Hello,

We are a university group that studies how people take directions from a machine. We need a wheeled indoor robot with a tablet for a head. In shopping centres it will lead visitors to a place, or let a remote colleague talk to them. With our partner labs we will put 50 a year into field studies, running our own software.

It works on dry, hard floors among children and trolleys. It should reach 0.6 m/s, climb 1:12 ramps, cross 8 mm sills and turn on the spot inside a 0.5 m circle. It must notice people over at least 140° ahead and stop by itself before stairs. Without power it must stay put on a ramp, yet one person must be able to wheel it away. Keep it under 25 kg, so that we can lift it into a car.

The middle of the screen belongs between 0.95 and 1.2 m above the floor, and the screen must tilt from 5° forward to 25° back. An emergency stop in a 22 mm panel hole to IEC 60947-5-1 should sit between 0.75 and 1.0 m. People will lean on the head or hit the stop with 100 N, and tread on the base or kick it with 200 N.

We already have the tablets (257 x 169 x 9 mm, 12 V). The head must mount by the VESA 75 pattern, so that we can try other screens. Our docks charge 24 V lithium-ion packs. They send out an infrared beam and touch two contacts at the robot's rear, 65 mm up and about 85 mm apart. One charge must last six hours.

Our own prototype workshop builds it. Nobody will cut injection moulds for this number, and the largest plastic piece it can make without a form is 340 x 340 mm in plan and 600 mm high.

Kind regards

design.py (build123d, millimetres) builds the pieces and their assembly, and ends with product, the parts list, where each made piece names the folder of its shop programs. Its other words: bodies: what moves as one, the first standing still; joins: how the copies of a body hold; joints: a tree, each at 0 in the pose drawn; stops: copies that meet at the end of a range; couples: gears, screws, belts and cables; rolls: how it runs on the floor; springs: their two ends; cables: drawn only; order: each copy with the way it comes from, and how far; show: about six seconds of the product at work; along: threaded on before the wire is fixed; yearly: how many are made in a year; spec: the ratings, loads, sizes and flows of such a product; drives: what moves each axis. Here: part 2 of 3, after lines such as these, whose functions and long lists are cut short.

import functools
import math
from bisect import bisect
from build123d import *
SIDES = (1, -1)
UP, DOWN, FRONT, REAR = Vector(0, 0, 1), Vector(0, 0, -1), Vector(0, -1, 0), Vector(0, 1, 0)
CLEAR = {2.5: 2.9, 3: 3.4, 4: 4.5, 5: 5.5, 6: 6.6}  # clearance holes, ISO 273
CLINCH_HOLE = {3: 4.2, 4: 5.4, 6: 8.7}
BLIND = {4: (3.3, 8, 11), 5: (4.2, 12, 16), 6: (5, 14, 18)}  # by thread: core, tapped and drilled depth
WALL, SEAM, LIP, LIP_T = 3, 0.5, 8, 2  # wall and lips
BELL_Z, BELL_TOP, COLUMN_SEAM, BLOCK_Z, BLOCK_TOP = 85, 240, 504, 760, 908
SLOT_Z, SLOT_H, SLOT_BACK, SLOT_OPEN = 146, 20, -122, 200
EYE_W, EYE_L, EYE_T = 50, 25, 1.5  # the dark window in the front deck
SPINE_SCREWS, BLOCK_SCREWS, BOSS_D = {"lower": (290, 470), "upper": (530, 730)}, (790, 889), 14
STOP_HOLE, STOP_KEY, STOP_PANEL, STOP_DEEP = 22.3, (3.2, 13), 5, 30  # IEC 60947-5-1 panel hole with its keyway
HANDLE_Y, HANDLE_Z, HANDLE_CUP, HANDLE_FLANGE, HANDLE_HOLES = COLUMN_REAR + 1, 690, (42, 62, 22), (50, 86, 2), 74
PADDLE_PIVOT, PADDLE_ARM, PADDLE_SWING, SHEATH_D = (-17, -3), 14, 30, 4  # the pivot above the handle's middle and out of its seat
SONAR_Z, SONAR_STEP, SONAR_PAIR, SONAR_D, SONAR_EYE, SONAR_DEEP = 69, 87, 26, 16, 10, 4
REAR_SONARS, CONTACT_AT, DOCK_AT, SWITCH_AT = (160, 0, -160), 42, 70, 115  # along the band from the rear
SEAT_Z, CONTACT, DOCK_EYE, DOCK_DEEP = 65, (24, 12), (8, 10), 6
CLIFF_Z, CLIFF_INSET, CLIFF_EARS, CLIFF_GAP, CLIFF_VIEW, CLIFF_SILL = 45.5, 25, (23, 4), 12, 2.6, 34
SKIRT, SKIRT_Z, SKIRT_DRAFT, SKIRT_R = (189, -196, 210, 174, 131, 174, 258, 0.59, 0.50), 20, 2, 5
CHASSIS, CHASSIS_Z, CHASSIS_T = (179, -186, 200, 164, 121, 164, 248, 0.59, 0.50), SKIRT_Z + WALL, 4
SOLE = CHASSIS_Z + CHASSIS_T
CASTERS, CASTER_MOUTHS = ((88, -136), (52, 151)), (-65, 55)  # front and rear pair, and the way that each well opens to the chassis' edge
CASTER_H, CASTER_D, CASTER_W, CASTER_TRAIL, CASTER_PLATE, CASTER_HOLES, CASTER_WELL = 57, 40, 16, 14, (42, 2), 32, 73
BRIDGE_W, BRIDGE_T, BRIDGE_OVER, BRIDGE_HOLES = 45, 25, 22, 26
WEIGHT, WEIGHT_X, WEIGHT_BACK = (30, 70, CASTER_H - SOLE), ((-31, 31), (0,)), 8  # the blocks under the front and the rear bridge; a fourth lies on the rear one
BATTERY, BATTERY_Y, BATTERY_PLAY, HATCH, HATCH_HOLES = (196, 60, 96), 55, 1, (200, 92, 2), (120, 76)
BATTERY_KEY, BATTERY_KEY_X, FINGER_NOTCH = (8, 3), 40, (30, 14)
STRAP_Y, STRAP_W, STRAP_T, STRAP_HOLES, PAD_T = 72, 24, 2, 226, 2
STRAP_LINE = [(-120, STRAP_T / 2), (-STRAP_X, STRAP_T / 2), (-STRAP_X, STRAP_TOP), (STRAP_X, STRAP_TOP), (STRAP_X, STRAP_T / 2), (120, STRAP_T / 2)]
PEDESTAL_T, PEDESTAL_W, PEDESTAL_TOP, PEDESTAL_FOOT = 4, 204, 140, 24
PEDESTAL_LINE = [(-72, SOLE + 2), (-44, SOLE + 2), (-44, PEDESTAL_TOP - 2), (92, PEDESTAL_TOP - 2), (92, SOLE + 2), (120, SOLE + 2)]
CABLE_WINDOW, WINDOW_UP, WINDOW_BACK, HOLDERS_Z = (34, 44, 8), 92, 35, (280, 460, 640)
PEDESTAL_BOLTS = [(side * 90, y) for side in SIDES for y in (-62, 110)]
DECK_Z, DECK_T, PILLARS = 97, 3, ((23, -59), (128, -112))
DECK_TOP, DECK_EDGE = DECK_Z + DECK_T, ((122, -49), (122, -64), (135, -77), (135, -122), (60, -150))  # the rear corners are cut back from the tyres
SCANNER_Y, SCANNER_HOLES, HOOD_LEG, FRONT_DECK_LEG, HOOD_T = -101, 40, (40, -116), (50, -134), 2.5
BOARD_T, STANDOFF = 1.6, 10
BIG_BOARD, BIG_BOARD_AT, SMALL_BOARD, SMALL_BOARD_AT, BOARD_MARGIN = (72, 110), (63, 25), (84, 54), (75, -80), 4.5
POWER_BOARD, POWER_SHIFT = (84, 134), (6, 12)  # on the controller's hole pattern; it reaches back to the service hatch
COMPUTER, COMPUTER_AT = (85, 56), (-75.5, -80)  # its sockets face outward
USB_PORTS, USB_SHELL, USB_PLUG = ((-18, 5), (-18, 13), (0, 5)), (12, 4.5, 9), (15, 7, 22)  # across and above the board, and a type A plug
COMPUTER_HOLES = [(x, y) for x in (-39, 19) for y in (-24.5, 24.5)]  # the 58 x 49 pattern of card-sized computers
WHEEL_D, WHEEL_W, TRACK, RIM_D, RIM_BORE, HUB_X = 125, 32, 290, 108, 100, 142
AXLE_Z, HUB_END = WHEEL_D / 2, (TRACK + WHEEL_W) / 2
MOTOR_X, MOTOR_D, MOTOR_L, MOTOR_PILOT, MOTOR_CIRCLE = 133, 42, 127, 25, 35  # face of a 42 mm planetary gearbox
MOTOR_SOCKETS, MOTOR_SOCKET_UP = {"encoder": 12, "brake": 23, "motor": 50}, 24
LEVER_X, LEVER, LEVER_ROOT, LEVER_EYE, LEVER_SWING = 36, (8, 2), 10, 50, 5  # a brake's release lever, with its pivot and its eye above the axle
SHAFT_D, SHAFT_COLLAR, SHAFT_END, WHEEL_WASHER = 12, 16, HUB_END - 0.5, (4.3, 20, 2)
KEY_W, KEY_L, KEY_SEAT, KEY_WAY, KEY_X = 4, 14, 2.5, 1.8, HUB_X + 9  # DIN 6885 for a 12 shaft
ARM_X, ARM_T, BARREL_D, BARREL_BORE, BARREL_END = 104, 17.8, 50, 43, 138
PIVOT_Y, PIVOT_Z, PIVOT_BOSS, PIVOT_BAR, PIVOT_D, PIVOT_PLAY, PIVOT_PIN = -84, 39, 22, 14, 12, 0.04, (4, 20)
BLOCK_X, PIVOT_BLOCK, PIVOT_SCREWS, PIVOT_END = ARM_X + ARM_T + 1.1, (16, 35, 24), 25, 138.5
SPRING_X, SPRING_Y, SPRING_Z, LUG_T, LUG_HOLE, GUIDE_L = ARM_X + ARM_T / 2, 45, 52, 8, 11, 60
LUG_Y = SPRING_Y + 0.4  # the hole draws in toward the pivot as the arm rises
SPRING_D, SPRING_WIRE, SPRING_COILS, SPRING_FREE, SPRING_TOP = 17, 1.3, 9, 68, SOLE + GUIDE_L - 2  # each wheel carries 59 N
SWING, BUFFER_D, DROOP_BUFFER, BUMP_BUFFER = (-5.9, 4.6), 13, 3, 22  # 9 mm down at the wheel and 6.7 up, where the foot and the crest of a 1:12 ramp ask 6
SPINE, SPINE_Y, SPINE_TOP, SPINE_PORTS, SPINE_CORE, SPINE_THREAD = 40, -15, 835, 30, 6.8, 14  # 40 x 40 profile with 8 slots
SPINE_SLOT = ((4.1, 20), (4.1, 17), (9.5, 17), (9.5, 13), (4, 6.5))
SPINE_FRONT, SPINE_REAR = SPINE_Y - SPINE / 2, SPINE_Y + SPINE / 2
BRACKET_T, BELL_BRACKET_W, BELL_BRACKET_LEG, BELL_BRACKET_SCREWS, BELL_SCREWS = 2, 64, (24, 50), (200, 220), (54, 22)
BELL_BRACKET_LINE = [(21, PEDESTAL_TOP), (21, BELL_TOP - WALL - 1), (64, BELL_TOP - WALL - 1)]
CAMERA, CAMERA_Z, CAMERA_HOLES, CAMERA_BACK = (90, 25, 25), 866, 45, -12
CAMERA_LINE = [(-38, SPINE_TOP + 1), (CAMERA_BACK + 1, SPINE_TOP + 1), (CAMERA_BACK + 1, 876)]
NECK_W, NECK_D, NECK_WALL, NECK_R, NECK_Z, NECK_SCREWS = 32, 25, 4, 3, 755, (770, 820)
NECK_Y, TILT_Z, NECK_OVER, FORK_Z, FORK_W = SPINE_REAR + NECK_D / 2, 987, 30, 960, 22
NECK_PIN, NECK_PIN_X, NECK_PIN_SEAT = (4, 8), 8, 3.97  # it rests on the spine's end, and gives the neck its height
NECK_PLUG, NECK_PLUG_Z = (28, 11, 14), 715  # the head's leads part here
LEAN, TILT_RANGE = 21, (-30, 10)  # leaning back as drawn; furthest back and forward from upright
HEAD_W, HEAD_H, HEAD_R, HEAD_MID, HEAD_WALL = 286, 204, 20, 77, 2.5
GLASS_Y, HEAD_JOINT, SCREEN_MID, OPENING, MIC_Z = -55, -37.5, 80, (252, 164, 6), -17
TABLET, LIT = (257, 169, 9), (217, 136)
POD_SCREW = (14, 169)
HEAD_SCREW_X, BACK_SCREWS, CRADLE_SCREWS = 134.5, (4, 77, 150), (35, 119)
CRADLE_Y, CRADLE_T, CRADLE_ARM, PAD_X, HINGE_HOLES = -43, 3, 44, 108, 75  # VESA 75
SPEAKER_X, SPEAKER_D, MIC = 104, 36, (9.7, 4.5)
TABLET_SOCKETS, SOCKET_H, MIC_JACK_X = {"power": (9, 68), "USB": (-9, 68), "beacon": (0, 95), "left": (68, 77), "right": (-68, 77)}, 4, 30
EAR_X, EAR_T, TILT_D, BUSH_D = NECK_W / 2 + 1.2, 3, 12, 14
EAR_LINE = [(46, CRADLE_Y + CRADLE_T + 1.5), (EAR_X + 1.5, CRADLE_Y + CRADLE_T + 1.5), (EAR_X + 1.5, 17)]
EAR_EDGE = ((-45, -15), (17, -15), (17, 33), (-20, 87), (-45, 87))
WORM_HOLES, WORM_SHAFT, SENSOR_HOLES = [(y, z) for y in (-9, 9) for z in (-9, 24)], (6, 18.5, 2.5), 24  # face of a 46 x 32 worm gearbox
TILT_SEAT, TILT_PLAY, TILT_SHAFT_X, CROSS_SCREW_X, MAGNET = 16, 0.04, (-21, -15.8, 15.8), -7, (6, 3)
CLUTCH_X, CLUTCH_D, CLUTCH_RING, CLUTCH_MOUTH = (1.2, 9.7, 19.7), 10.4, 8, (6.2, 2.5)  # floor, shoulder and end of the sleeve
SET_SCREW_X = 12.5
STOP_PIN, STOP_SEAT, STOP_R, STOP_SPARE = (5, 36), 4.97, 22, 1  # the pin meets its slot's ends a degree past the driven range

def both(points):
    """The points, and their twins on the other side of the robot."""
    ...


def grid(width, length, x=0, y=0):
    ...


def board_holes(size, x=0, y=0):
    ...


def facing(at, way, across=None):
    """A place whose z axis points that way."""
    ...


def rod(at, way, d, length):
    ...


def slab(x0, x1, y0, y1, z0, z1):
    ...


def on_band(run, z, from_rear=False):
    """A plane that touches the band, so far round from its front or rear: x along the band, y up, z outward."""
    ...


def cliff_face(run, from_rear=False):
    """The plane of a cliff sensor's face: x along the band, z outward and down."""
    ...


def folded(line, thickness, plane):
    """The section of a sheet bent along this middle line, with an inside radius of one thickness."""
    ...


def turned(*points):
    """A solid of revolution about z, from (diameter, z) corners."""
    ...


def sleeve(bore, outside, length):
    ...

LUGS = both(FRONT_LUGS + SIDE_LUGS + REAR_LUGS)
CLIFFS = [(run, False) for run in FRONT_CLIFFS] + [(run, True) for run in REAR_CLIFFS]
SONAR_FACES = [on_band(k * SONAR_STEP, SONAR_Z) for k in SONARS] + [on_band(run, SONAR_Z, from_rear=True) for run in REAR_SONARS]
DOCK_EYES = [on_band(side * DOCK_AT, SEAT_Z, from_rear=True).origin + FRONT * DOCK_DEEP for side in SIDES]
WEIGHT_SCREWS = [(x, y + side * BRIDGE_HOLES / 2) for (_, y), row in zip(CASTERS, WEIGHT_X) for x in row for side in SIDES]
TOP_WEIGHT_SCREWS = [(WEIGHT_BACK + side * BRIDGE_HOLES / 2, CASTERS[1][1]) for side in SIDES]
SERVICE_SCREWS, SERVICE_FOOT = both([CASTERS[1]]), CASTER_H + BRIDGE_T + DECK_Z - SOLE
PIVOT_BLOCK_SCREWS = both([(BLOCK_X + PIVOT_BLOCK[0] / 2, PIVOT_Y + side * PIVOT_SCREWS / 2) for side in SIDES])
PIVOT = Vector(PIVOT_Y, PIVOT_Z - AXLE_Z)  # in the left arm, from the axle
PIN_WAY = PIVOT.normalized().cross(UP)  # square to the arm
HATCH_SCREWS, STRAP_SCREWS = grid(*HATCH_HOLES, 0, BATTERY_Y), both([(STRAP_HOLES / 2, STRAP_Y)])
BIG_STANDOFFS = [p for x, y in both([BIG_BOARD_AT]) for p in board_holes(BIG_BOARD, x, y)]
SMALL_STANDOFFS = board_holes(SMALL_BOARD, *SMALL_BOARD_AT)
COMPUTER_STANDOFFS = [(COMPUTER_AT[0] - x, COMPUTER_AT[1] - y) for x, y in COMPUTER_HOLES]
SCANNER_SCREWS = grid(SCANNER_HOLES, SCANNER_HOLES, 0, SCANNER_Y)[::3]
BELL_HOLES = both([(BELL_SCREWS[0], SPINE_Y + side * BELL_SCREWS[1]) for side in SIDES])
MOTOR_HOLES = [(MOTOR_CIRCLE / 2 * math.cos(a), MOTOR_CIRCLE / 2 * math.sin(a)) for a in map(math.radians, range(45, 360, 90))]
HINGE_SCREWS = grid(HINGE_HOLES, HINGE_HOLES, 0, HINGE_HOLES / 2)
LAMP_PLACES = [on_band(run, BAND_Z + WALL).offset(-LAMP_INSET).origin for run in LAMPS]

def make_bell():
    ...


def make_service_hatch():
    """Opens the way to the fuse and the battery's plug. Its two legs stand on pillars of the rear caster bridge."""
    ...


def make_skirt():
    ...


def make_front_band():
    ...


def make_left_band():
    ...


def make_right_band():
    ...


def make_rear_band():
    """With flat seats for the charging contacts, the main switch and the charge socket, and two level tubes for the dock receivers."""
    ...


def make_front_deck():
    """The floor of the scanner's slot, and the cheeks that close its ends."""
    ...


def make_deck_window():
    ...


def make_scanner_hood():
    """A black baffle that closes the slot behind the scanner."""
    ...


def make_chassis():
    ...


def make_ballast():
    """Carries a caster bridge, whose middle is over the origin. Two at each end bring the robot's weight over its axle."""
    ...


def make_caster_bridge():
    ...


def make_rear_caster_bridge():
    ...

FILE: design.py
def make_battery_hatch():
    """Carries the battery, and presses it up against the strap's pad."""
    with BuildPart() as hatch:
        with BuildSketch():
            RectangleRounded(*HATCH[:2], 4)
        extrude(amount=HATCH[2])
        with Locations(*grid(*HATCH_HOLES)):
            Hole(CLEAR[4] / 2)
    return hatch.part


def make_battery_strap():
    with BuildPart() as strap:
        extrude(folded(STRAP_LINE, STRAP_T, Plane.XZ), amount=STRAP_W / 2, both=True)
        with Locations(*both([(STRAP_HOLES / 2, 0)])):
            Hole(CLEAR[4] / 2)
    return strap.part


def make_pedestal():
    with BuildPart() as pedestal:
        extrude(folded(PEDESTAL_LINE, PEDESTAL_T, Plane.YZ), amount=PEDESTAL_W / 2, both=True)
        with BuildSketch(Plane.XZ):
            with Locations((0, SOLE)):
                RectangleRounded(PEDESTAL_W - 2 * PEDESTAL_FOOT, 54, 8)  # arch between the feet
            with Locations(*[(x, WINDOW_UP) for x in (-56, 0, 56)]):
                RectangleRounded(*CABLE_WINDOW)
        extrude(amount=150, both=True, mode=Mode.SUBTRACT)
        with BuildSketch(Plane.XY.offset(PEDESTAL_TOP)):
            with Locations((0, WINDOW_BACK)):
                RectangleRounded(*CABLE_WINDOW)
        extrude(amount=-PEDESTAL_T, mode=Mode.SUBTRACT)
        for d, z, places in ((CLEAR[6], SOLE, PEDESTAL_BOLTS), (CLEAR[6], PEDESTAL_TOP, grid(SPINE_PORTS, SPINE_PORTS, 0, SPINE_Y)), (CLINCH_HOLE[3], PEDESTAL_TOP, BIG_STANDOFFS)):
            with Locations(*[(x, y, z) for x, y in places]):
                Hole(d / 2, PEDESTAL_T)
    return pedestal.part


def make_electronics_deck():
    with BuildPart() as deck:
        with BuildSketch() as plan:
            Polygon(*[(-x, y) for x, y in DECK_EDGE], *DECK_EDGE[::-1], align=None)
            fillet(plan.vertices(), 5)
        extrude(amount=DECK_T)
        for d, places in ((CLEAR[4], both(PILLARS)), (CLEAR[3], SCANNER_SCREWS + both([HOOD_LEG, FRONT_DECK_LEG])), (CLINCH_HOLE[3], SMALL_STANDOFFS + COMPUTER_STANDOFFS)):
            with Locations(*places):
                Hole(d / 2)
    return deck.part


def spine_section():
    with BuildSketch() as section:
        RectangleRounded(SPINE, SPINE, 3)
        with PolarLocations(0, 4):
            Polygon(*SPINE_SLOT[::-1], *[(-x, y) for x, y in SPINE_SLOT], align=None, mode=Mode.SUBTRACT)
        Circle(SPINE_CORE / 2, mode=Mode.SUBTRACT)
        with Locations(*grid(SPINE_PORTS, SPINE_PORTS)):
            Circle(5 / 2, mode=Mode.SUBTRACT)  # core of M6
    return section.sketch


# The four ports are tapped at the foot, and the front two at the top
SPINE_THREADS = [((x, y, 0), UP) for x, y in grid(SPINE_PORTS, SPINE_PORTS)] + [((x, -SPINE_PORTS / 2, SPINE_TOP - PEDESTAL_TOP), DOWN) for x, _ in both([(SPINE_PORTS / 2, 0)])]
# The core is tapped across for the front covers, which take their height from it
SPINE_WEB = 2 * SPINE_SLOT[-1][1]
COVER_THREADS = [Vector(0, -SPINE_WEB / 2, z - PEDESTAL_TOP) for heights in SPINE_SCREWS.values() for z in heights]


def make_spine():
    with BuildPart() as spine:
        extrude(spine_section(), amount=SPINE_TOP - PEDESTAL_TOP)
        add([rod(at, way, 6, SPINE_THREAD) for at, way in SPINE_THREADS], mode=Mode.SUBTRACT)
        add([rod(at, REAR, 4, SPINE_WEB + 1) for at in COVER_THREADS], mode=Mode.SUBTRACT)
    return spine.part


def make_bell_bracket():
    """Its leg stands on the pedestal, and gives the bell its height."""
    width, height = BELL_BRACKET_LEG
    with BuildPart() as bracket:
        extrude(folded(BELL_BRACKET_LINE, BRACKET_T, Plane.XZ), amount=BELL_BRACKET_W / 2, both=True)
        with BuildSketch(Plane.YZ):
            with Locations(*both([((BELL_BRACKET_W + width) / 2, PEDESTAL_TOP)])):
                RectangleRounded(BELL_BRACKET_W, 2 * height, 8)
        extrude(amount=SPINE, mode=Mode.SUBTRACT)
        add([rod((0, 0, z), (1, 0, 0), CLEAR[5], SPINE) for z in BELL_BRACKET_SCREWS], mode=Mode.SUBTRACT)
        add([rod((BELL_SCREWS[0], side * BELL_SCREWS[1], BELL_TOP), DOWN, CLINCH_HOLE[4], 10) for side in SIDES], mode=Mode.SUBTRACT)
    return bracket.part


def make_camera_bracket():
    with BuildPart() as bracket:
        extrude(folded(CAMERA_LINE, BRACKET_T, Plane.YZ), amount=CAMERA_HOLES / 2 + 8, both=True)
        for side in SIDES:
            add(rod((side * SPINE_PORTS / 2, SPINE_Y - SPINE_PORTS / 2, SPINE_TOP), UP, CLEAR[6], BRACKET_T), mode=Mode.SUBTRACT)
            add(rod((side * CAMERA_HOLES / 2, CAMERA_BACK, CAMERA_Z), REAR, CLEAR[3], BRACKET_T), mode=Mode.SUBTRACT)
    return bracket.part


# ---------------------------------------------------------------- drive: z runs outward along the axle, y up

def arm_outline():
    with BuildSketch() as plan:
        Circle(BARREL_D / 2)
        SlotCenterPoint(PIVOT / 2, PIVOT, PIVOT_BOSS)
        with Locations((SPRING_Y / 2 + 5, SPRING_Z - LUG_T / 2 - AXLE_Z)):
            RectangleRounded(SPRING_Y + 10, LUG_T, 2)
        fillet([v for v in plan.vertices() if abs(math.hypot(v.X, v.Y) - BARREL_D / 2) < 0.01 and abs(v.Y) > 1], 7)
    return plan.sketch


def make_swing_arm():
    """The gearbox lies in the barrel, which reaches into the wheel's dish: the tread's middle is only 12 from its face."""
    middle = UP * ARM_T / 2
    with BuildPart() as arm:
        extrude(arm_outline(), amount=ARM_T, dir=UP)
        Cylinder(BARREL_D / 2, BARREL_END - ARM_X, align=(Align.CENTER, Align.CENTER, Align.MIN))
        add(rod((0, 0, 0), UP, BARREL_BORE, MOTOR_X - ARM_X), mode=Mode.SUBTRACT)
        for d, places in ((MOTOR_PILOT, [(0, 0)]), (CLEAR[4], MOTOR_HOLES), (PIVOT_D, [PIVOT])):
            with Locations(*places):
                Hole(d / 2)
        add(rod(middle + Vector(LUG_Y, SPRING_Z - AXLE_Z), FRONT, LUG_HOLE, LUG_T), mode=Mode.SUBTRACT)
        add(rod(middle + PIVOT - PIN_WAY * PIVOT_BOSS, PIN_WAY, PIVOT_PIN[0], 2 * PIVOT_BOSS), mode=Mode.SUBTRACT)
    return arm.part


def make_right_swing_arm():
    with BuildPart() as arm:
        add(mirror(make_swing_arm(), about=Plane.YZ, mode=Mode.PRIVATE))
    return arm.part


def make_pivot_shaft():
    """Lies along z, with a shoulder for each arm and its two pin holes along x."""
    journal = PIVOT_D - PIVOT_PLAY
    end = [(PIVOT_BAR, ARM_X), (journal, ARM_X), (journal, PIVOT_END - 0.8), (journal - 1.6, PIVOT_END), (0, PIVOT_END)]
    with BuildPart() as shaft:
        add(turned(*[(d, -z) for d, z in end[::-1]], *end))
        add([rod((-PIVOT_D, 0, side * SPRING_X), (1, 0, 0), PIVOT_PIN[0], 2 * PIVOT_D) for side in SIDES], mode=Mode.SUBTRACT)
    return shaft.part


def make_pivot_block():
    """Stands on z = 0; the bush's seat runs along x."""
    with BuildPart() as block:
        Box(*PIVOT_BLOCK, align=(Align.CENTER, Align.CENTER, Align.MIN))
        with Locations(facing((-PIVOT_BLOCK[0] / 2, 0, PIVOT_Z - SOLE), (-1, 0, 0))):
            CounterSinkHole(BUSH_D / 2, BUSH_D / 2 + 0.5, counter_sink_angle=90)
        with Locations(*[(0, side * PIVOT_SCREWS / 2) for side in SIDES]):
            add(tapped_hole(5), mode=Mode.SUBTRACT)
    return block.part


def tapped_hole(thread):
    """A blind thread along +z, with the rest of the drilled hole and its point."""
    core, depth, drilled = BLIND[thread]
    return turned((0, 0), (thread, 0), (thread, depth), (core, depth), (core, drilled), (0, drilled + 0.3 * core))


def make_wheel_hub():
    """A dish that reaches back over the gearbox; z = 0 is the middle of the tread."""
    web, half = HUB_X - TRACK / 2, WHEEL_W / 2
    with BuildPart() as hub:
        add(turned((RIM_BORE, -half), (RIM_D, -half), (RIM_D, half), (SHAFT_D, half), (SHAFT_D, web + 0.5), (SHAFT_D + 1, web), (RIM_BORE, web)))
        add(slab(0, SHAFT_D / 2 + KEY_WAY, -KEY_W / 2, KEY_W / 2, web, half), mode=Mode.SUBTRACT)
    return hub.part


def make_tyre():
    with BuildPart() as tyre:
        add(Pos(0, 0, -WHEEL_W / 2) * sleeve(RIM_D, WHEEL_D, WHEEL_W))
        fillet(tyre.edges().filter_by(GeomType.CIRCLE).group_by(SortBy.RADIUS)[-1], 6)
    return tyre.part


def make_spring():
    """The room that its coils take, as it is fitted."""
    with BuildPart() as spring:
        add(sleeve(SPRING_D - 2 * SPRING_WIRE, SPRING_D, SPRING_TOP - SPRING_Z))
    return spring.part


# ---------------------------------------------------------------- neck and hinge

def make_neck():
    """A tube whose top is opened to a fork; the origin is on the tilt axis."""
    foot, half = NECK_Z - TILT_Z, NECK_D / 2
    with BuildPart() as neck:
        with BuildSketch(Plane.XY.offset(foot)):
            RectangleRounded(NECK_W, NECK_D, NECK_R)
            Rectangle(NECK_W - 2 * NECK_WALL, NECK_D - 2 * NECK_WALL, mode=Mode.SUBTRACT)
        extrude(amount=NECK_OVER - foot)
        with BuildSketch(Plane.XZ):
            with Locations((0, NECK_OVER)):
                RectangleRounded(FORK_W, 2 * (TILT_Z + NECK_OVER - FORK_Z), 4.5)
        extrude(amount=half, mode=Mode.SUBTRACT)
        add([rod((-NECK_W / 2, 0, z), (1, 0, 0), d, NECK_W) for z, d in ((0, TILT_SEAT), (STOP_R, STOP_SEAT))], mode=Mode.SUBTRACT)
        add([rod((CROSS_SCREW_X, 0, 0), REAR, 4.1, half), *[rod((0, 0, z - TILT_Z), REAR, 4, half) for z in BLOCK_SCREWS]], mode=Mode.SUBTRACT)
        add(rod((NECK_PIN_X, 0, SPINE_TOP + NECK_PIN[0] / 2 - TILT_Z), FRONT, NECK_PIN_SEAT, half), mode=Mode.SUBTRACT)
        for z in NECK_SCREWS:
            add([rod((0, 0, z - TILT_Z), FRONT, CLEAR[5], half), rod((0, 0, z - TILT_Z), REAR, 11, half)], mode=Mode.SUBTRACT)
    return neck.part


def make_tilt_shaft():
    """Fixed in the neck, with the clutch's bore at one end and the magnet at the other, whose field stainless steel leaves whole.
    z runs along the tilt axis, x to the rear."""
    d, journal, (z0, z1, z2), pocket = TILT_SEAT - TILT_PLAY, TILT_D - TILT_PLAY, TILT_SHAFT_X, MAGNET[0] + 0.1
    with BuildPart() as shaft:
        add(turned((0, z0 + MAGNET[1]), (pocket, z0 + MAGNET[1]), (pocket, z0), (journal - 1, z0), (journal, z0 + 0.5), (journal, z1), (d, z1),
                   (d, z2 - 0.5), (d - 1, z2), (TILT_D + 1, z2), (TILT_D, z2 - 0.5), (TILT_D, CLUTCH_X[0]), (0, CLUTCH_X[0])))
        add(rod((-d, 0, CROSS_SCREW_X), (1, 0, 0), 4, 2 * d), mode=Mode.SUBTRACT)
        add(rod((0, 0, SET_SCREW_X), (-1, 0, 0), CLEAR[3], d), mode=Mode.SUBTRACT)  # the way to the clutch's set screw
    return shaft.part


def clutch_bore():
    """Takes the worm gear's shaft by its flat, on which the set screw bears."""
    with BuildSketch() as bore:
        Circle(WORM_SHAFT[0] / 2 + 0.01)
        split(bisect_by=Plane.YZ.offset(-WORM_SHAFT[2] - 0.02), keep=Keep.TOP)
    return bore.sketch


def make_clutch_sleeve():
    """The motor's journal. Its tolerance ring slips in the tilt shaft before a push on the head can strip the worm."""
    journal, (z0, z1, z2), (mouth, deep) = TILT_D - TILT_PLAY, CLUTCH_X, CLUTCH_MOUTH
    with BuildPart() as clutch:
        add(turned((0, z0), (CLUTCH_D - 1, z0), (CLUTCH_D, z0 + 0.5), (CLUTCH_D, z1), (journal, z1), (journal, z2 - 0.5), (journal - 1, z2),
                   (mouth, z2), (mouth, z2 - deep), (0, z2 - deep)))
        extrude(clutch_bore(), amount=z2, dir=UP, mode=Mode.SUBTRACT)
        add(rod((0, 0, SET_SCREW_X), (-1, 0, 0), 3, journal), mode=Mode.SUBTRACT)
    return clutch.part


def hinge_bracket(side):
    with BuildPart() as bracket:
        extrude(folded([(side * x, y) for x, y in EAR_LINE], EAR_T, Plane.XY), amount=100, both=True)
        with BuildSketch(Plane.YZ) as ear:
            Polygon(*EAR_EDGE, align=None)
            fillet(ear.vertices().filter_by_position(Axis.X, 0, 20), 5)
            Circle(BUSH_D / 2, mode=Mode.SUBTRACT)
        extrude(amount=60, both=True, mode=Mode.INTERSECT)
        add([rod((x, CRADLE_Y, z), REAR, CLEAR[4], 10) for x, z in HINGE_SCREWS], mode=Mode.SUBTRACT)
    return bracket.part


def make_motor_bracket():
    with BuildPart() as bracket:
        add(hinge_bracket(1))
        with Locations(*[facing((EAR_X, y, z), (-1, 0, 0)) for y, z in WORM_HOLES]):
            CounterSinkHole(CLEAR[3] / 2, 6.8 / 2, EAR_T, counter_sink_angle=90)
    return bracket.part


def make_sensor_bracket():
    with BuildPart() as bracket:
        add(hinge_bracket(-1))
        add([rod((0, side * SENSOR_HOLES / 2, 0), (-1, 0, 0), 3, 30) for side in SIDES], mode=Mode.SUBTRACT)
        with BuildSketch(Plane.YZ):
            back, forward = TILT_RANGE
            SlotArc(Edge.make_circle(STOP_R, start_angle=90 - forward - STOP_SPARE, end_angle=90 - back + STOP_SPARE), STOP_PIN[0] + 0.6)
        extrude(amount=-30, mode=Mode.SUBTRACT)
    return bracket.part


def make_cradle():
    """Lies in the plane of the screen: y is up."""
    with BuildPart() as cradle:
        with BuildSketch() as plan:
            with Locations((0, 56)):
                Rectangle(HINGE_HOLES + 20, 138)
            with Locations(*[(0, z) for z in CRADLE_SCREWS]):
                Rectangle(2 * HEAD_SCREW_X + 11, CRADLE_ARM)
            with Locations((0, POD_SCREW[1] - 20)):
                Rectangle(2 * POD_SCREW[0] + 12, 51)
            fillet(plan.vertices(), 3)
            with Locations((0, HEAD_MID)):
                RectangleRounded(44, 52, 6, mode=Mode.SUBTRACT)  # for three of the tablet's plugs
        extrude(amount=CRADLE_T)
        for d, places in ((CLINCH_HOLE[4], HINGE_SCREWS), (CLEAR[3], both([POD_SCREW] + [(HEAD_SCREW_X, z) for z in CRADLE_SCREWS]))):
            with Locations(*places):
                Hole(d / 2)
    return cradle.part


# ---------------------------------------------------------------- circuit boards

def board(size, holes, shift=(0, 0)):
    with BuildPart() as card:
        with BuildSketch():
            with Locations(shift):
                RectangleRounded(*size, 3)
            with Locations(*holes):
                Circle(3.2 / 2, mode=Mode.SUBTRACT)
        extrude(amount=BOARD_T)
    return card.part


def make_power_board():
    return board(POWER_BOARD, board_holes(BIG_BOARD), POWER_SHIFT)


def make_controller_board():
    return board(BIG_BOARD, board_holes(BIG_BOARD))


def make_driver_board():
    return board(SMALL_BOARD, board_holes(SMALL_BOARD))


# ---------------------------------------------------------------- bought units, to their catalogue sizes

def lever_slot(length, thick, swing):
    """The room of a flat lever that stands along y on a round root, and turns anticlockwise. Its two flanks are the lever's stops."""
    with BuildSketch() as slot:
        Circle(thick / 2 + 1.05)
        tips = [Vector(x, y).rotate(Axis.Z, turn) for x, y, turn in ((thick / 2, 0, 0), (thick / 2, length, 0), (-thick / 2, length, swing), (-thick / 2, 0, swing))]
        Polygon(*[(tip.X, tip.Y) for tip in tips], align=None)
    return slot.sketch


def flat_lever(length, width, thick):
    """Turns about z, and stands along y."""
    with BuildPart() as lever:
        with BuildSketch():
            Circle(thick / 2 + 1)
            Rectangle(thick, length, align=(Align.CENTER, Align.MIN))
        extrude(amount=width / 2, both=True)
    return lever.part


BRAKE_LEVER = facing((0, LEVER_ROOT, LEVER_X - MOTOR_X), (-1, 0, 0), UP)  # in the gearmotor; the lever swings toward the encoder


def make_brake_lever():
    """Draws the brake's armature back against its springs, which also return it."""
    eye = LEVER_EYE - LEVER_ROOT
    with BuildPart() as lever:
        add(flat_lever(eye + LEVER[0] / 2, *LEVER))
        add(rod((-LEVER[1], eye, 0), (1, 0, 0), 2.5, 2 * LEVER[1]), mode=Mode.SUBTRACT)
    return lever.part


def make_gearmotor():
    """Planetary gearbox, motor, brake and encoder cap behind the face at z = 0, with their three sockets and the slot of the brake's lever."""
    bore = SHAFT_COLLAR + 0.1
    with BuildPart() as motor:
        add(turned((bore, 2), (MOTOR_PILOT - 0.04, 2), (MOTOR_PILOT - 0.04, 0), (MOTOR_D, 0), (MOTOR_D, -38), (38, -38), (38, -92), (40, -92), (40, -115),
                   (36, -115), (36, -MOTOR_L), (0, -MOTOR_L), (0, -16), (bore, -16)))
        add([rod((x, y, 0), DOWN, 4, 10) for x, y in MOTOR_HOLES], mode=Mode.SUBTRACT)
        add([slab(-width / 2, width / 2, 15, MOTOR_SOCKET_UP, x - MOTOR_X - 3, x - MOTOR_X + 3) for x, width in zip(MOTOR_SOCKETS.values(), (12, 8, 10))])
        extrude(BRAKE_LEVER * lever_slot(MOTOR_D / 2, LEVER[1], LEVER_SWING), amount=LEVER[0] / 2 + 0.05, both=True, mode=Mode.SUBTRACT)
    return motor.part


def make_gearmotor_shaft():
    """Runs in the gearbox's two ball bearings; it has a collar, a keyseat and a tapped end for the wheel."""
    d, collar, end = SHAFT_D - 0.02, HUB_X - MOTOR_X, SHAFT_END - MOTOR_X
    with BuildPart() as shaft:
        add(turned((0, -15.9), (SHAFT_COLLAR, -15.9), (SHAFT_COLLAR, collar), (d, collar), (d, end - 0.5), (d - 1, end), (4, end), (4, end - 10), (0, end - 10)))
        add(Pos(SHAFT_D / 2 - KEY_SEAT, 0, KEY_X - MOTOR_X) * make_key(), mode=Mode.SUBTRACT)
    return shaft.part


def d_shaft(d, length, flat, flat_length):
    """An output shaft that stands so far out of z = 0, with its flat toward -x."""
    with BuildPart() as shaft:
        add(rod((0, 0, -7.9), UP, d, length + 7.9))
        add(slab(-d, -flat, -d, d, length - flat_length, length), mode=Mode.SUBTRACT)
    return shaft.part


def make_key():
    with BuildPart() as key:
        with BuildSketch(Plane.YZ):
            SlotOverall(KEY_L, KEY_W, rotation=90)
        extrude(amount=KEY_W)
    return key.part


def flanged_bush(bore, outside, flange, length):
    """The flange lies under z = 0; the bush is 0.04 over its seat."""
    return turned((bore, -1), (flange, -1), (flange, 0), (outside + 0.04, 0), (outside + 0.04, length - 1), (bore, length - 1))


def make_caster_plate():
    """Hangs under z = 0, with the fixed race of the swivel."""
    size, thick = CASTER_PLATE
    with BuildPart() as plate:
        with BuildSketch():
            RectangleRounded(size, size, 4)
            with Locations(*grid(CASTER_HOLES, CASTER_HOLES)):
                Circle(CLEAR[4] / 2, mode=Mode.SUBTRACT)
        extrude(amount=-thick)
        add(turned((0, -thick), (28, -thick), (28, -5), (8, -5), (8, -9.2), (16, -9.2), (16, -11.2), (0, -11.2)))
    return plate.part


def make_caster_fork():
    drop = CASTER_D / 2 - CASTER_H
    with BuildPart() as fork:
        add(turned((8.1, -5.05), (31, -5.05), (31, -9.15), (8.1, -9.15)))
        for side in SIDES:
            with BuildSketch(Plane.YZ.offset(side * (CASTER_W / 2 + 2.5))):
                Polygon((-10, -9), (CASTER_TRAIL - 6, drop - 5), (CASTER_TRAIL + 6, drop - 5), (CASTER_TRAIL + 6, drop + 6), (10, -9), align=None)
            extrude(amount=1, both=True)
        add(rod((-CASTER_W / 2 - 4, CASTER_TRAIL, drop), (1, 0, 0), 6, CASTER_W + 8))
    return fork.part


def make_caster_wheel():
    with BuildPart() as wheel:
        add(Pos(0, 0, -CASTER_W / 2) * sleeve(6.1, CASTER_D, CASTER_W))
        fillet(wheel.edges().filter_by(GeomType.CIRCLE).group_by(SortBy.RADIUS)[-1], 4)
        add(Pos(0, 0, -CASTER_W / 2 - 1.3) * sleeve(6.1, 12, CASTER_W + 2.6))
    return wheel.part


def make_battery():
    with BuildPart() as battery:
        Box(*BATTERY, align=(Align.CENTER, Align.CENTER, Align.MIN))
        fillet(battery.edges().filter_by(Axis.X), 3)
        add(slab(BATTERY_KEY_X - BATTERY_KEY[0] / 2, BATTERY_KEY_X + BATTERY_KEY[0] / 2, 0, BATTERY[1] / 2 + BATTERY_KEY[1], 0, BATTERY[2]))
    return battery.part


def make_scanner():
    with BuildPart() as scanner:
        with BuildSketch():
            RectangleRounded(50, 50, 4)
        extrude(amount=43)
        add(turned((0, 43), (40, 43), (40, 66), (36, 70), (0, 70)))
        add([rod((x, y - SCANNER_Y, 0), UP, 3, 7) for x, y in SCANNER_SCREWS], mode=Mode.SUBTRACT)
    return scanner.part


def make_sonar():
    """Two transducers whose mouths lie on z = 0, their board and its socket."""
    with BuildPart() as sonar:
        with Locations(*both([(SONAR_PAIR / 2, 0)])):
            add(turned((0, -2), (12, -2), (12, 0), (SONAR_D, 0), (SONAR_D, -12), (0, -12)))
        add([slab(-22.5, 22.5, -10, 10, -13.6, -12), slab(-6, 6, -3, 3, -19, -13.6)])
    return sonar.part


def make_cliff_sensor():
    """Its two lenses lie on z = 0."""
    span, rise = CLIFF_EARS
    with BuildPart() as sensor:
        with BuildSketch():
            with Locations((0, rise)):
                SlotCenterToCenter(span, 8)
            with Locations(*both([(span / 2, rise)])):
                Circle(CLEAR[3] / 2, mode=Mode.SUBTRACT)
        extrude(amount=-2)
        add(slab(-7, 7, -5, 5, -14, 0))
        add([rod((x, 0, 0), DOWN, 4, 1) for x in (-3, 3)], mode=Mode.SUBTRACT)
    return sensor.part


def make_dock_receiver():
    """Its eye lies on z = 0, with board and socket behind."""
    d, length = DOCK_EYE
    with BuildPart() as receiver:
        add([rod((0, 0, 0), DOWN, d, length), slab(-6, 6, -6, 6, -length - 1.6, -length), slab(-4, 4, -2, 2, -length - 6, -length - 1.6)])
    return receiver.part


def make_computer():
    with BuildPart() as computer:
        with BuildSketch():
            RectangleRounded(*COMPUTER, 3)
            with Locations(*COMPUTER_HOLES):
                Circle(2.7 / 2, mode=Mode.SUBTRACT)
        extrude(amount=BOARD_T)
        add([slab(23, 42.5, y - 7, y + 7, BOARD_T, 16) for y in (-18, 0, 18)])  # USB and network sockets
        add([slab(-22, 0, -11, 11, BOARD_T, 11), slab(-35, 15, 22, 27, BOARD_T, 10)])  # heat sink and header
        add([at * usb_shell() for at in usb_ports()], mode=Mode.SUBTRACT)
    return computer.part


def usb_ports():
    return [facing((COMPUTER[0] / 2, y, z), (1, 0, 0), REAR) for y, z in USB_PORTS]


def usb_shell(grip=0.0):
    width, height, length = USB_SHELL
    return slab(-width / 2, width / 2, -(height + grip) / 2, (height + grip) / 2, -length, 0)


def make_usb_plug():
    with BuildPart() as plug:
        with BuildSketch():
            RectangleRounded(*USB_PLUG[:2], 2)
        extrude(amount=USB_PLUG[2])
        add(usb_shell(0.04))  # the socket's spring tongues press on it
    return plug.part


def make_camera():
    """Its back lies on z = 0."""
    with BuildPart() as camera:
        with BuildSketch():
            RectangleRounded(CAMERA[0], CAMERA[2], 8)
        extrude(amount=CAMERA[1])
        add([rod((x, 0, CAMERA[1]), DOWN, 10, 1) for x in (-30, -8, 30)], mode=Mode.SUBTRACT)
        add([rod((side * CAMERA_HOLES / 2, 0, 0), UP, 3, 6) for side in SIDES], mode=Mode.SUBTRACT)
    return camera.part


def make_tablet():
    """Its glass lies on z = 0."""
    with BuildPart() as tablet:
        with BuildSketch():
            RectangleRounded(*TABLET[:2], 8)
        extrude(amount=-TABLET[2])
        with BuildSketch():
            Rectangle(*LIT)
            with Locations((0, LIT[1] / 2 + 9)):
                Circle(4)  # front camera
            with Locations((0, -LIT[1] / 2 - 10)):
                Circle(1.5)  # light sensor
        extrude(amount=-1, mode=Mode.SUBTRACT)
        for (x, z), width in zip(TABLET_SOCKETS.values(), (8, 12, 10, 6, 6)):
            add(Pos(x, z - SCREEN_MID, -TABLET[2]) * slab(-width / 2, width / 2, -3, 3, -SOCKET_H, 0))
        add(rod((MIC_JACK_X, -TABLET[1] / 2, -TABLET[2] / 2), REAR, 3.5, 2), mode=Mode.SUBTRACT)
    return tablet.part


def make_tilt_motor():
    """Worm gearbox, motor and socket; the face lies on z = 0, and the motor points to +y."""
    with BuildPart() as motor:
        with BuildSketch():
            with Locations((0, 8)):
                RectangleRounded(32, 46, 3)
        extrude(amount=-25)
        add([rod((-3, 31, -12.5), REAR, 24.4, 31), slab(-6, 0, 62, 66, -15, -10)])
        add([rod((0, 0, 0), DOWN, WORM_SHAFT[0] + 0.1, 8)] + [rod((-y, z, 0), DOWN, 3, 7) for y, z in WORM_HOLES], mode=Mode.SUBTRACT)
    return motor.part


def make_angle_sensor():
    with BuildPart() as sensor:
        with BuildSketch():
            SlotCenterToCenter(SENSOR_HOLES, 8)
            with Locations(*both([(SENSOR_HOLES / 2, 0)])):
                Circle(CLEAR[3] / 2, mode=Mode.SUBTRACT)
        extrude(amount=3)
        add(rod((0, 0, 0), UP, 17, 9))
        add(rod((0, 0, 0), UP, 14, 2), mode=Mode.SUBTRACT)
    return sensor.part


def make_stop_button():
    """Mushroom head, with a key against turning; its ring nut lies behind a 5 mm panel."""
    width, reach = STOP_KEY
    with BuildPart() as button:
        add(turned((0, 20), (22, 19), (30, 16), (30, 11), (18, 9), (18, 4), (29, 4), (29, 0), (22, 0), (22, -STOP_DEEP), (0, -STOP_DEEP)))
        add(slab(0.2 - width / 2, width / 2 - 0.2, 0.4 - reach, 0, -2, 0))
    return button.part

PADDLE = facing((0, *PADDLE_PIVOT), (1, 0, 0), FRONT)  # in the handle; the paddle's arm points inward, and rises as it is opened


def make_release_handle():
    """A finger cup behind a flange on z = 0, with y up. The block in its foot bears the paddle's arm and takes the cable's sheath."""
    (width, height, deep), (up, out) = HANDLE_CUP, PADDLE_PIVOT
    with BuildPart() as handle:
        with BuildSketch():
            RectangleRounded(*HANDLE_FLANGE[:2], 6)
            with Locations(*[(0, side * HANDLE_HOLES / 2) for side in SIDES]):
                Circle(CLEAR[3] / 2, mode=Mode.SUBTRACT)
        extrude(amount=HANDLE_FLANGE[2])
        with BuildSketch():
            RectangleRounded(width, height, 3)
        extrude(amount=-deep)
        add(slab(2 - width / 2, width / 2 - 2, up - 5, height / 2 - 2, 2 - deep, HANDLE_FLANGE[2]), mode=Mode.SUBTRACT)
        add(slab(-6, 6, up - 5, up + 13, 2 - deep, out - 5))
        extrude(PADDLE * lever_slot(PADDLE_ARM + 3, 3, PADDLE_SWING), amount=3.05, both=True, mode=Mode.SUBTRACT)
        add(PADDLE * rod((0, 0, 1 - width / 2), UP, 3.1, width - 2), mode=Mode.SUBTRACT)
        add(rod((0, -height / 2, out - PADDLE_ARM), REAR, SHEATH_D + 0.2, height / 2 + up), mode=Mode.SUBTRACT)  # the ferrule that seats the sheath is not drawn
    return handle.part


def make_release_paddle():
    """Turns about z. Its arm stands along y, and fingers hook over the far edge of its blade."""
    width = HANDLE_CUP[0]
    with BuildPart() as paddle:
        add([flat_lever(PADDLE_ARM + 2, 6, 3), rod((0, 0, 1.1 - width / 2), UP, 3, width - 2.2), slab(1, -26, -4.5, -0.5, 2.5 - width / 2, width / 2 - 2.5)])
    return paddle.part


def make_contact():
    with BuildPart() as contact:
        add([slab(-14, 14, -8, 8, 0, 1.5), slab(-CONTACT[0] / 2, CONTACT[0] / 2, -CONTACT[1] / 2, CONTACT[1] / 2, -9, 0), slab(-10, 10, -4, 4, 1.5, 3)])
    return contact.part


def make_rocker():
    with BuildPart() as rocker:
        add([slab(-10.5, 10.5, -7.5, 7.5, 0, 2), slab(-9.5, 9.5, -6.35, 6.35, -11, 0), slab(-3.9, 3.9, -2.4, 2.4, -17.1, -11)])
        with BuildSketch(Plane.XZ):
            Polygon((-8, 2), (8.3, 2), (8.3, 5), (-8.3, 3), align=None)
        extrude(amount=5, both=True)
    return rocker.part


def make_lamp():
    with BuildPart() as lamp:
        add([turned((0, 0), (5.8, 0), (5.8, 1), (5, 1), (5, 6.1), (0, 6.1)), slab(-1.5, 1.5, -0.25, 0.25, -4, 0)])
        with Locations((0, 0, 6.1)):
            Sphere(2.5, arc_size1=0, align=None)
    return lamp.part


def make_slot_nut():
    """Bears on the lips of an 8 slot at z = 0."""
    with BuildPart() as nut:
        add([slab(-6.5, 6.5, -6, 6, -4, 0), slab(-3.9, 3.9, -6, 6, 0, 2)])
        Hole(5 / 2)
    return nut.part


def make_grommet():
    """Lines a cable window; the sheet lies between z = 0 and its thickness."""
    grown = lambda by: (CABLE_WINDOW[0] + 2 * by, CABLE_WINDOW[1] + 2 * by, CABLE_WINDOW[2] + by)
    with BuildPart() as grommet:
        for z, high, out in ((-1.5, 1.5, 1.2), (0, PEDESTAL_T, 0), (PEDESTAL_T, 1.5, 1.2)):
            with BuildSketch(Plane.XY.offset(z)):
                RectangleRounded(*grown(out))
                RectangleRounded(*grown(-1.5), mode=Mode.SUBTRACT)
            extrude(amount=high)
    return grommet.part


def make_cable_holder():
    """Its foot grips the lips of an 8 slot under z = 0, and its tie lies round the leads."""
    with BuildPart() as holder:
        add([slab(-13.5, 13.5, -4, 4, 0, 18), slab(-3.9, 3.9, -4, 4, -3, 0), slab(-6.5, 6.5, -4, 4, -5, -3)])
        add(slab(-11.5, 11.5, -4, 4, 6, 16.5), mode=Mode.SUBTRACT)
    return holder.part


def make_neck_socket():
    """Half of the head's connector, on a foot like a cable holder's; it is open toward +y."""
    width, depth, length = NECK_PLUG
    with BuildPart() as half:
        add([slab(-width / 2, width / 2, -length, 0, 0, NECK_Y - SPINE_REAR + depth / 2), slab(-3.9, 3.9, -length, 0, -3, 0), slab(-6.5, 6.5, -length, 0, -5, -3)])
        add(make_neck_plug(), mode=Mode.SUBTRACT)
    return half.part


def make_neck_plug():
    width, depth, length = NECK_PLUG
    middle = NECK_Y - SPINE_REAR
    with BuildPart() as half:
        add([slab(-width / 2, width / 2, 0, length, middle - depth / 2, middle + depth / 2), slab(1.5 - width / 2, width / 2 - 1.5, -8, 0, middle - 4, middle + 4)])
        add(slab(-3, 3, 2, length - 2, middle + depth / 2, middle + depth / 2 + 2))  # latch
    return half.part


def hexagon(across, z0, z1):
    with BuildPart() as prism:
        with BuildSketch(Plane.XY.offset(z0)):
            RegularPolygon(across / 2, 6, major_radius=False)
        extrude(amount=z1 - z0)
    return prism.part


def make_pillar():
    height = DECK_Z - SOLE
    with BuildPart() as pillar:
        add([hexagon(7, 0, height), rod((0, 0, 0), DOWN, 4, 6)])
        add(rod((0, 0, height), DOWN, 4, 10), mode=Mode.SUBTRACT)
    return pillar.part


def nut(thread, across, height):
    with BuildPart() as piece:
        add(hexagon(across, 0, height))
        Hole(thread / 2)
    return piece.part


def make_hinge_screw():
    """ISO 4017, M4 x 8. An open spanner turns it from the side, where the tilt motor leaves little room for a key."""
    with BuildPart() as screw:
        add([hexagon(7, 0, 2.8), rod((0, 0, 0), DOWN, 4, 8)])
    return screw.part


def make_lock_nut():
    """ISO 7040, M6"""
    across, body, height = 10, 5.2, 7
    with BuildPart() as piece:
        add([hexagon(across, 0, body), rod((0, 0, 0), UP, across - 0.6, height)])
        Hole(6 / 2)
    return piece.part


def clinch_nut(thread, body, height):
    return turned((thread, -0.9), (CLINCH_HOLE[thread], -0.9), (CLINCH_HOLE[thread], 0), (body, 0), (body, height), (thread, height))


def socket_screw(head, key, *shank):
    """A screw of this head, from the axis outward, and this shank, with a hexagon socket."""
    with BuildPart() as screw:
        add(turned(*head, *shank))
        add(hexagon(key, head[0][1] - 0.55 * key, head[0][1]), mode=Mode.SUBTRACT)
    return screw.part


@functools.cache
def button_screw(d, length):
    """ISO 7380"""
    across, high, key = {3: (5.7, 1.65, 2), 4: (7.6, 2.2, 2.5), 5: (9.5, 2.75, 3), 6: (10.5, 3.3, 4)}[d]
    return socket_screw([(0, high), (1.2 * key, high), (0.85 * across, 0.5 * high), (across, 0.15 * high), (across, 0)], key, (d, 0), (d, -length), (0, -length))


@functools.cache
def countersunk_screw(d, length):
    """ISO 10642"""
    return socket_screw([(0, 0), (2.24 * d, 0)], d / 2 + 0.5, (d, -0.62 * d), (d, -length), (0, -length))


def make_set_screw():
    """ISO 4026, M3 x 3"""
    return socket_screw([(0, 0), (3, 0)], 1.5, (3, -2.65), (2.3, -3), (0, -3))


def shoulder_screw(length):
    """ISO 7379, 8 shoulder and M6; z = 0 is under the head."""
    return socket_screw([(0, 5.5), (13, 5.5), (13, 0)], 4, (7.97, 0), (7.97, -length), (6, -length), (6, -length - 11), (0, -length - 11))


@functools.cache
def pan_screw(d, length, across, high, tip=0.0):
    """Cross-recessed; thread-forming if it has a tip."""
    with BuildPart() as screw:
        add(turned((0, high), (0.62 * across, high), (across, 0.5 * high), (across, 0), (d, 0), (d, tip - length), (0.2 * d if tip else d / 2, -length), (0, -length)))
        with Locations((0, 0, high)):
            with PolarLocations(0, 2, angular_range=180):
                Box(0.55 * across, 0.12 * across, high, mode=Mode.SUBTRACT)
    return screw.part


# ---------------------------------------------------------------- places

HEAD = Location((0, NECK_Y, TILT_Z), (-LEAN, 0, 0))
LEFT, RIGHT = Vector(1, 0, 0), Vector(-1, 0, 0)


def on_axle(side, x, y=0, z=0):
    """On the left or right drive, so far out, so far behind the axle and so far above it."""
    return facing((side * x, y, AXLE_Z + z), (side, 0, 0), REAR * side)


def on_pivot(side, x):
    return on_axle(side, x, PIVOT.X, PIVOT.Y)


def on_tilt_axis(x, way=LEFT):
    return facing((x, NECK_Y, TILT_Z), way, REAR)


def in_head(x, y, z, way):
    return HEAD * facing((x, y, z), way, LEFT if abs(Vector(way).X) < 0.5 else Vector(0, Vector(way).X, 0))


def standing(points, z, way=UP):
    return [facing((x, y, z), way, LEFT) for x, y in points]


def rear_seat(run):
    return Location(on_band(run, SEAT_Z, from_rear=True).offset(-1.5))


# Each slot nut: the face of the spine, the height, and the thickness that its screw clamps
SLOT_NUTS = [(way, z, BRACKET_T) for way in (LEFT, RIGHT) for z in BELL_BRACKET_SCREWS] + [(REAR, z, NECK_WALL) for z in NECK_SCREWS]
PIN_UP = Vector(0, PIN_WAY.X, PIN_WAY.Y)
ON_COMPUTER = Location((*COMPUTER_AT, DECK_Z + STANDOFF), (0, 0, 180))
ON_BRIDGES = [Location((0, y, SOLE), (0, 0, turn)) for (_, y), turn in zip(CASTERS, (0, 180))]
ON_HANDLE = facing((0, HANDLE_Y, HANDLE_Z), REAR, RIGHT)
CASTER_PLACES = [at for pair in CASTERS for at in both([pair])]


def on_spine(way, z, out):
    return facing(Vector(0, SPINE_Y, z) + way * (SPINE / 2 + out), way, way.cross(UP))


if __name__ == "__main__":
    pivot_block, hub, tyre, spring, bell_bracket = make_pivot_block(), make_wheel_hub(), make_tyre(), make_spring(), make_bell_bracket()
    gearmotor, motor_shaft, brake_lever, key, ballast, lock_nut = make_gearmotor(), make_gearmotor_shaft(), make_brake_lever(), make_key(), make_ballast(), make_lock_nut()
    pivot_pin, dock_receiver, usb_plug = sleeve(2.4, PIVOT_PIN[0] + 0.04, PIVOT_PIN[1]), make_dock_receiver(), make_usb_plug()
    caster_plate, caster_fork, caster_wheel = make_caster_plate(), make_caster_fork(), make_caster_wheel()
    sonar, cliff_sensor, lamp, contact, slot_nut, pillar = make_sonar(), make_cliff_sensor(), make_lamp(), make_contact(), make_slot_nut(), make_pillar()
    pivot_bush, tilt_bush = flanged_bush(PIVOT_D, BUSH_D, 20, PIVOT_BLOCK[0]), flanged_bush(TILT_D, BUSH_D, 20, EAR_T + 1)
    guide_screw, large_washer, grommet, holder = shoulder_screw(GUIDE_L), sleeve(8.4, 24, 2), make_grommet(), make_cable_holder()
    droop_buffer, bump_buffer, thick_washer = sleeve(7.7, BUFFER_D, DROOP_BUFFER), sleeve(7.7, BUFFER_D, BUMP_BUFFER), sleeve(*WHEEL_WASHER)
    big_clinch, small_clinch, hinge_screw = clinch_nut(6, 11, 4), clinch_nut(4, 7.9, 2), make_hinge_screw()
    standoff, small_standoff = sleeve(3, CLINCH_HOLE[3], STANDOFF), sleeve(2.5, CLINCH_HOLE[3], STANDOFF)
    small_tapper, big_tapper = pan_screw(2.9, 9.5, 5.5, 2.4, 2.3), pan_screw(3.9, 16, 7.4, 3.2, 3.1)
    speaker = turned((0, 1), (30, 1), (30, 0), (SPEAKER_D, 0), (SPEAKER_D, 3), (20, 5), (20, 8), (0, 8))
    tablet_pad = slab(-15, 15, -9, 9, 0, 1.5 * (CRADLE_Y - GLASS_Y - TABLET[2]))
    springs, bridge_top = both([(SPRING_X, SPRING_Y)]), CASTER_H + BRIDGE_T
    big_board_z, small_board_z = PEDESTAL_TOP - PEDESTAL_T + STANDOFF, DECK_Z + STANDOFF
    assembly = Compound(children=[
        Location((0, 0, CHASSIS_Z)) * make_chassis(),  # Chassis-1
        *[at * big_clinch for at in standing(PEDESTAL_BOLTS, CHASSIS_Z, DOWN)],  # Chassis nut
        *[facing((s * (BLOCK_X + PIVOT_BLOCK[0] / 2), PIVOT_Y, SOLE), UP, LEFT * s) * pivot_block for s in SIDES],  # Pivot block
        *[at * button_screw(5, 12) for at in standing(PIVOT_BLOCK_SCREWS, CHASSIS_Z, DOWN)],  # Pivot block screw
        *[on_pivot(s, BLOCK_X) * pivot_bush for s in SIDES],  # Pivot bush
        facing((0, PIVOT_Y, PIVOT_Z), LEFT, PIN_UP) * make_pivot_shaft(),  # Pivot shaft-1
        on_axle(1, ARM_X) * make_swing_arm(),  # Swing arm-1
        on_axle(-1, ARM_X) * make_right_swing_arm(),  # Right swing arm-1
        *[facing(Vector(s * SPRING_X, PIVOT_Y, PIVOT_Z) - PIN_UP * PIVOT_PIN[1] / 2, PIN_UP) * pivot_pin for s in SIDES],  # Pivot pin
        *[on_axle(s, MOTOR_X) * gearmotor for s in SIDES],  # Gearmotor
        *[on_axle(s, MOTOR_X) * motor_shaft for s in SIDES],  # Gearmotor shaft
        *[on_axle(s, MOTOR_X) * BRAKE_LEVER * brake_lever for s in SIDES],  # Brake lever
        *[on_axle(s, BARREL_END, y, z) * button_screw(4, 12) for s in SIDES for y, z in MOTOR_HOLES],  # Motor screw
        *[on_axle(s, KEY_X, s * (SHAFT_D / 2 - KEY_SEAT)) * key for s in SIDES],  # Key
        *[on_axle(s, TRACK / 2) * hub for s in SIDES],  # Wheel hub
        *[on_axle(s, TRACK / 2) * tyre for s in SIDES],  # Tyre
        *[on_axle(s, HUB_END) * thick_washer for s in SIDES],  # Wheel washer
        *[on_axle(s, HUB_END + WHEEL_WASHER[2]) * button_screw(4, 10) for s in SIDES],  # Wheel screw
        *[at * spring for at in standing(springs, SPRING_Z)],  # Spring
        *[at * large_washer for at in standing(springs, SPRING_TOP)],  # Spring washer
        *[at * guide_screw for at in standing(springs, SOLE + GUIDE_L)],  # Guide screw
        *[at * lock_nut for at in standing(springs, CHASSIS_Z, DOWN)],  # Guide nut
        *[at * droop_buffer for at in standing(springs, SOLE)],  # Droop buffer
        *[at * bump_buffer for at in standing(springs, SPRING_TOP, DOWN)],  # Bump buffer
        *[at * Pos(x, 0) * ballast for at, row in zip(ON_BRIDGES, WEIGHT_X) for x in row],  # Ballast
        Location((WEIGHT_BACK, CASTERS[1][1], bridge_top), (0, 0, 90)) * ballast,  # Ballast-4
        Location((0, CASTERS[0][1], CASTER_H)) * make_caster_bridge(),  # Caster bridge-1
        Location((0, CASTERS[1][1], CASTER_H)) * make_rear_caster_bridge(),  # Rear caster bridge-1
        *[at * button_screw(6, 45) for at in standing(WEIGHT_SCREWS, CHASSIS_Z, DOWN)],  # Ballast screw
        *[at * button_screw(6, 40) for at in standing(TOP_WEIGHT_SCREWS, bridge_top + WEIGHT[2])],  # Top ballast screw
        *[at * caster_plate for at in standing(CASTER_PLACES, CASTER_H)],  # Caster plate
        *[at * caster_fork for at in standing(CASTER_PLACES, CASTER_H)],  # Caster fork
        *[facing((x, y + CASTER_TRAIL, CASTER_D / 2), LEFT) * caster_wheel for x, y in CASTER_PLACES],  # Caster wheel
        *[at * button_screw(4, 8) for x, y in CASTER_PLACES for at in standing(grid(CASTER_HOLES, CASTER_HOLES, x, y), CASTER_H - CASTER_PLATE[1], DOWN)],  # Caster screw
        Location((0, BATTERY_Y, CHASSIS_Z - HATCH[2])) * make_battery_hatch(),  # Battery hatch-1
        *[at * button_screw(4, 6) for at in standing(HATCH_SCREWS, CHASSIS_Z - HATCH[2], DOWN)],  # Hatch screw
        Location((0, BATTERY_Y, CHASSIS_Z)) * make_battery(),  # Battery-1
        Location((0, STRAP_Y, CHASSIS_Z + BATTERY[2] + PAD_T)) * slab(-90, 90, -7, 7, -1.5 * PAD_T, 0),  # Battery pad-1
        Location((0, STRAP_Y, SOLE)) * make_battery_strap(),  # Battery strap-1
        *[at * button_screw(4, 6) for at in standing(STRAP_SCREWS, SOLE + STRAP_T)],  # Strap screw
        Location() * make_pedestal(),  # Pedestal-1
        Location((0, WINDOW_BACK, PEDESTAL_TOP - PEDESTAL_T)) * grommet,  # Grommet-1
        facing((0, PEDESTAL_LINE[1][0] + PEDESTAL_T / 2, WINDOW_UP), FRONT, LEFT) * grommet,  # Grommet-2
        *[at * button_screw(6, 12) for at in standing(PEDESTAL_BOLTS, SOLE + PEDESTAL_T)],  # Pedestal screw
        Location((0, SPINE_Y, PEDESTAL_TOP)) * make_spine(),  # Spine-1
        *[at * button_screw(6, 16) for at in standing(grid(SPINE_PORTS, SPINE_PORTS, 0, SPINE_Y), PEDESTAL_TOP - PEDESTAL_T, DOWN)],  # Spine screw
        *[on_spine(way, z, SPINE_SLOT[1][1] - SPINE / 2) * slot_nut for way, z, _ in SLOT_NUTS],  # Slot nut
        *[on_spine(REAR, z, 0) * holder for z in HOLDERS_Z],  # Cable holder
        facing((0, SPINE_REAR, NECK_PLUG_Z), REAR, RIGHT) * make_neck_socket(),  # Neck socket-1
        facing((0, SPINE_REAR, NECK_PLUG_Z), REAR, RIGHT) * make_neck_plug(),  # Neck plug-1
        *[on_spine(way, z, grip) * button_screw(5, 12) for way, z, grip in SLOT_NUTS],  # Slot screw
        *[at * standoff for at in standing(BIG_STANDOFFS, big_board_z - STANDOFF) + standing(SMALL_STANDOFFS, DECK_Z)],  # Standoff
        Location((BIG_BOARD_AT[0], BIG_BOARD_AT[1], big_board_z)) * make_power_board(),  # Power board-1
        Location((-BIG_BOARD_AT[0], BIG_BOARD_AT[1], big_board_z)) * make_controller_board(),  # Controller board-1
        Location((*SMALL_BOARD_AT, small_board_z)) * make_driver_board(),  # Driver board-1
        *[at * button_screw(3, 6) for at in standing(BIG_STANDOFFS, big_board_z + BOARD_T) + standing(SMALL_STANDOFFS, small_board_z + BOARD_T)],  # Board screw
        *[at * pillar for at in standing(both(PILLARS), SOLE) + standing(SERVICE_SCREWS, bridge_top)],  # Pillar
        Location((0, 0, DECK_Z)) * make_electronics_deck(),  # Electronics deck-1
        *[at * button_screw(4, 10) for at in standing(both(PILLARS), DECK_TOP)],  # Deck screw
        *[at * small_standoff for at in standing(COMPUTER_STANDOFFS, DECK_Z)],  # Computer standoff
        ON_COMPUTER * make_computer(),  # Computer-1
        *[ON_COMPUTER * at * usb_plug for at in usb_ports()],  # USB plug
        *[at * pan_screw(2.5, 6, 5, 2.1) for at in standing(COMPUTER_STANDOFFS, small_board_z + BOARD_T)],  # Computer screw
        Location((0, SCANNER_Y, DECK_TOP)) * make_scanner(),  # Laser scanner-1
        *[at * button_screw(3, 8) for at in standing(SCANNER_SCREWS, DECK_Z, DOWN)],  # Scanner screw
        Location() * make_scanner_hood(),  # Scanner hood-1
        Location() * make_front_deck(),  # Front deck-1
        Location((0, 0, SLOT_Z - EYE_T)) * make_deck_window(),  # Deck window-1
        *[at * small_tapper for at in standing(both([HOOD_LEG, FRONT_DECK_LEG]), DECK_Z, DOWN)],  # Leg screw
        Location() * make_front_band(),  # Front band-1
        Location() * make_left_band(),  # Left band-1
        Location() * make_right_band(),  # Right band-1
        Location() * make_rear_band(),  # Rear band-1
        *[Location(face.offset(-SONAR_DEEP)) * sonar for face in SONAR_FACES],  # Sonar
        *[Location(cliff_face(*at)) * cliff_sensor for at in CLIFFS],  # Cliff sensor
        *[Location(cliff_face(*at)) * facing((s * CLIFF_EARS[0] / 2, CLIFF_EARS[1], -2), DOWN) * small_tapper for at in CLIFFS for s in SIDES],  # Cliff screw
        *[facing(at, REAR, LEFT) * dock_receiver for at in DOCK_EYES],  # Dock receiver
        *[facing(at + UP, DOWN) * lamp for at in LAMP_PLACES],  # Floor lamp
        *[rear_seat(s * CONTACT_AT) * contact for s in SIDES],  # Charging contact
        rear_seat(SWITCH_AT) * make_rocker(),  # Main switch-1
        rear_seat(-SWITCH_AT) * turned((5.6, 2), (10, 2), (10, 0), (8, 0), (8, -8), (6.5, -8), (6.5, -13), (0, -13), (0, -7), (5.6, -7)),  # Charge socket-1
        rear_seat(-SWITCH_AT) * Pos(0, 0, -6.5) * nut(8, 13, 4),  # Socket nut-1
        Location() * make_skirt(),  # Skirt-1
        *[at * big_tapper for at in standing(LUGS, SKIRT_Z, DOWN)],  # Band screw
        *[Location((0, SPINE_Y, 0), (0, 0, turn)) * bell_bracket for turn in (0, 180)],  # Bell bracket
        *[at * small_clinch for at in standing(BELL_HOLES, BELL_TOP - WALL - BRACKET_T, DOWN)],  # Bell nut
        Location() * make_bell(),  # Bell-1
        *[at * button_screw(4, 8) for at in standing(BELL_HOLES, BELL_TOP)],  # Bell screw
        Location() * make_service_hatch(),  # Service hatch-1
        *[at * button_screw(4, 10) for at in standing(SERVICE_SCREWS, SERVICE_FOOT + 4)],  # Service screw
        Location((0, NECK_Y, TILT_Z)) * make_neck(),  # Neck-1
        facing((NECK_PIN_X, SPINE_REAR + NECK_WALL, SPINE_TOP + NECK_PIN[0] / 2), FRONT) * rod((0, 0, 0), UP, *NECK_PIN),  # Neck pin-1
        Location() * make_camera_bracket(),  # Camera bracket-1
        *[at * button_screw(6, 12) for at in standing(both([(SPINE_PORTS / 2, SPINE_Y - SPINE_PORTS / 2)]), SPINE_TOP + BRACKET_T)],  # Camera bracket screw
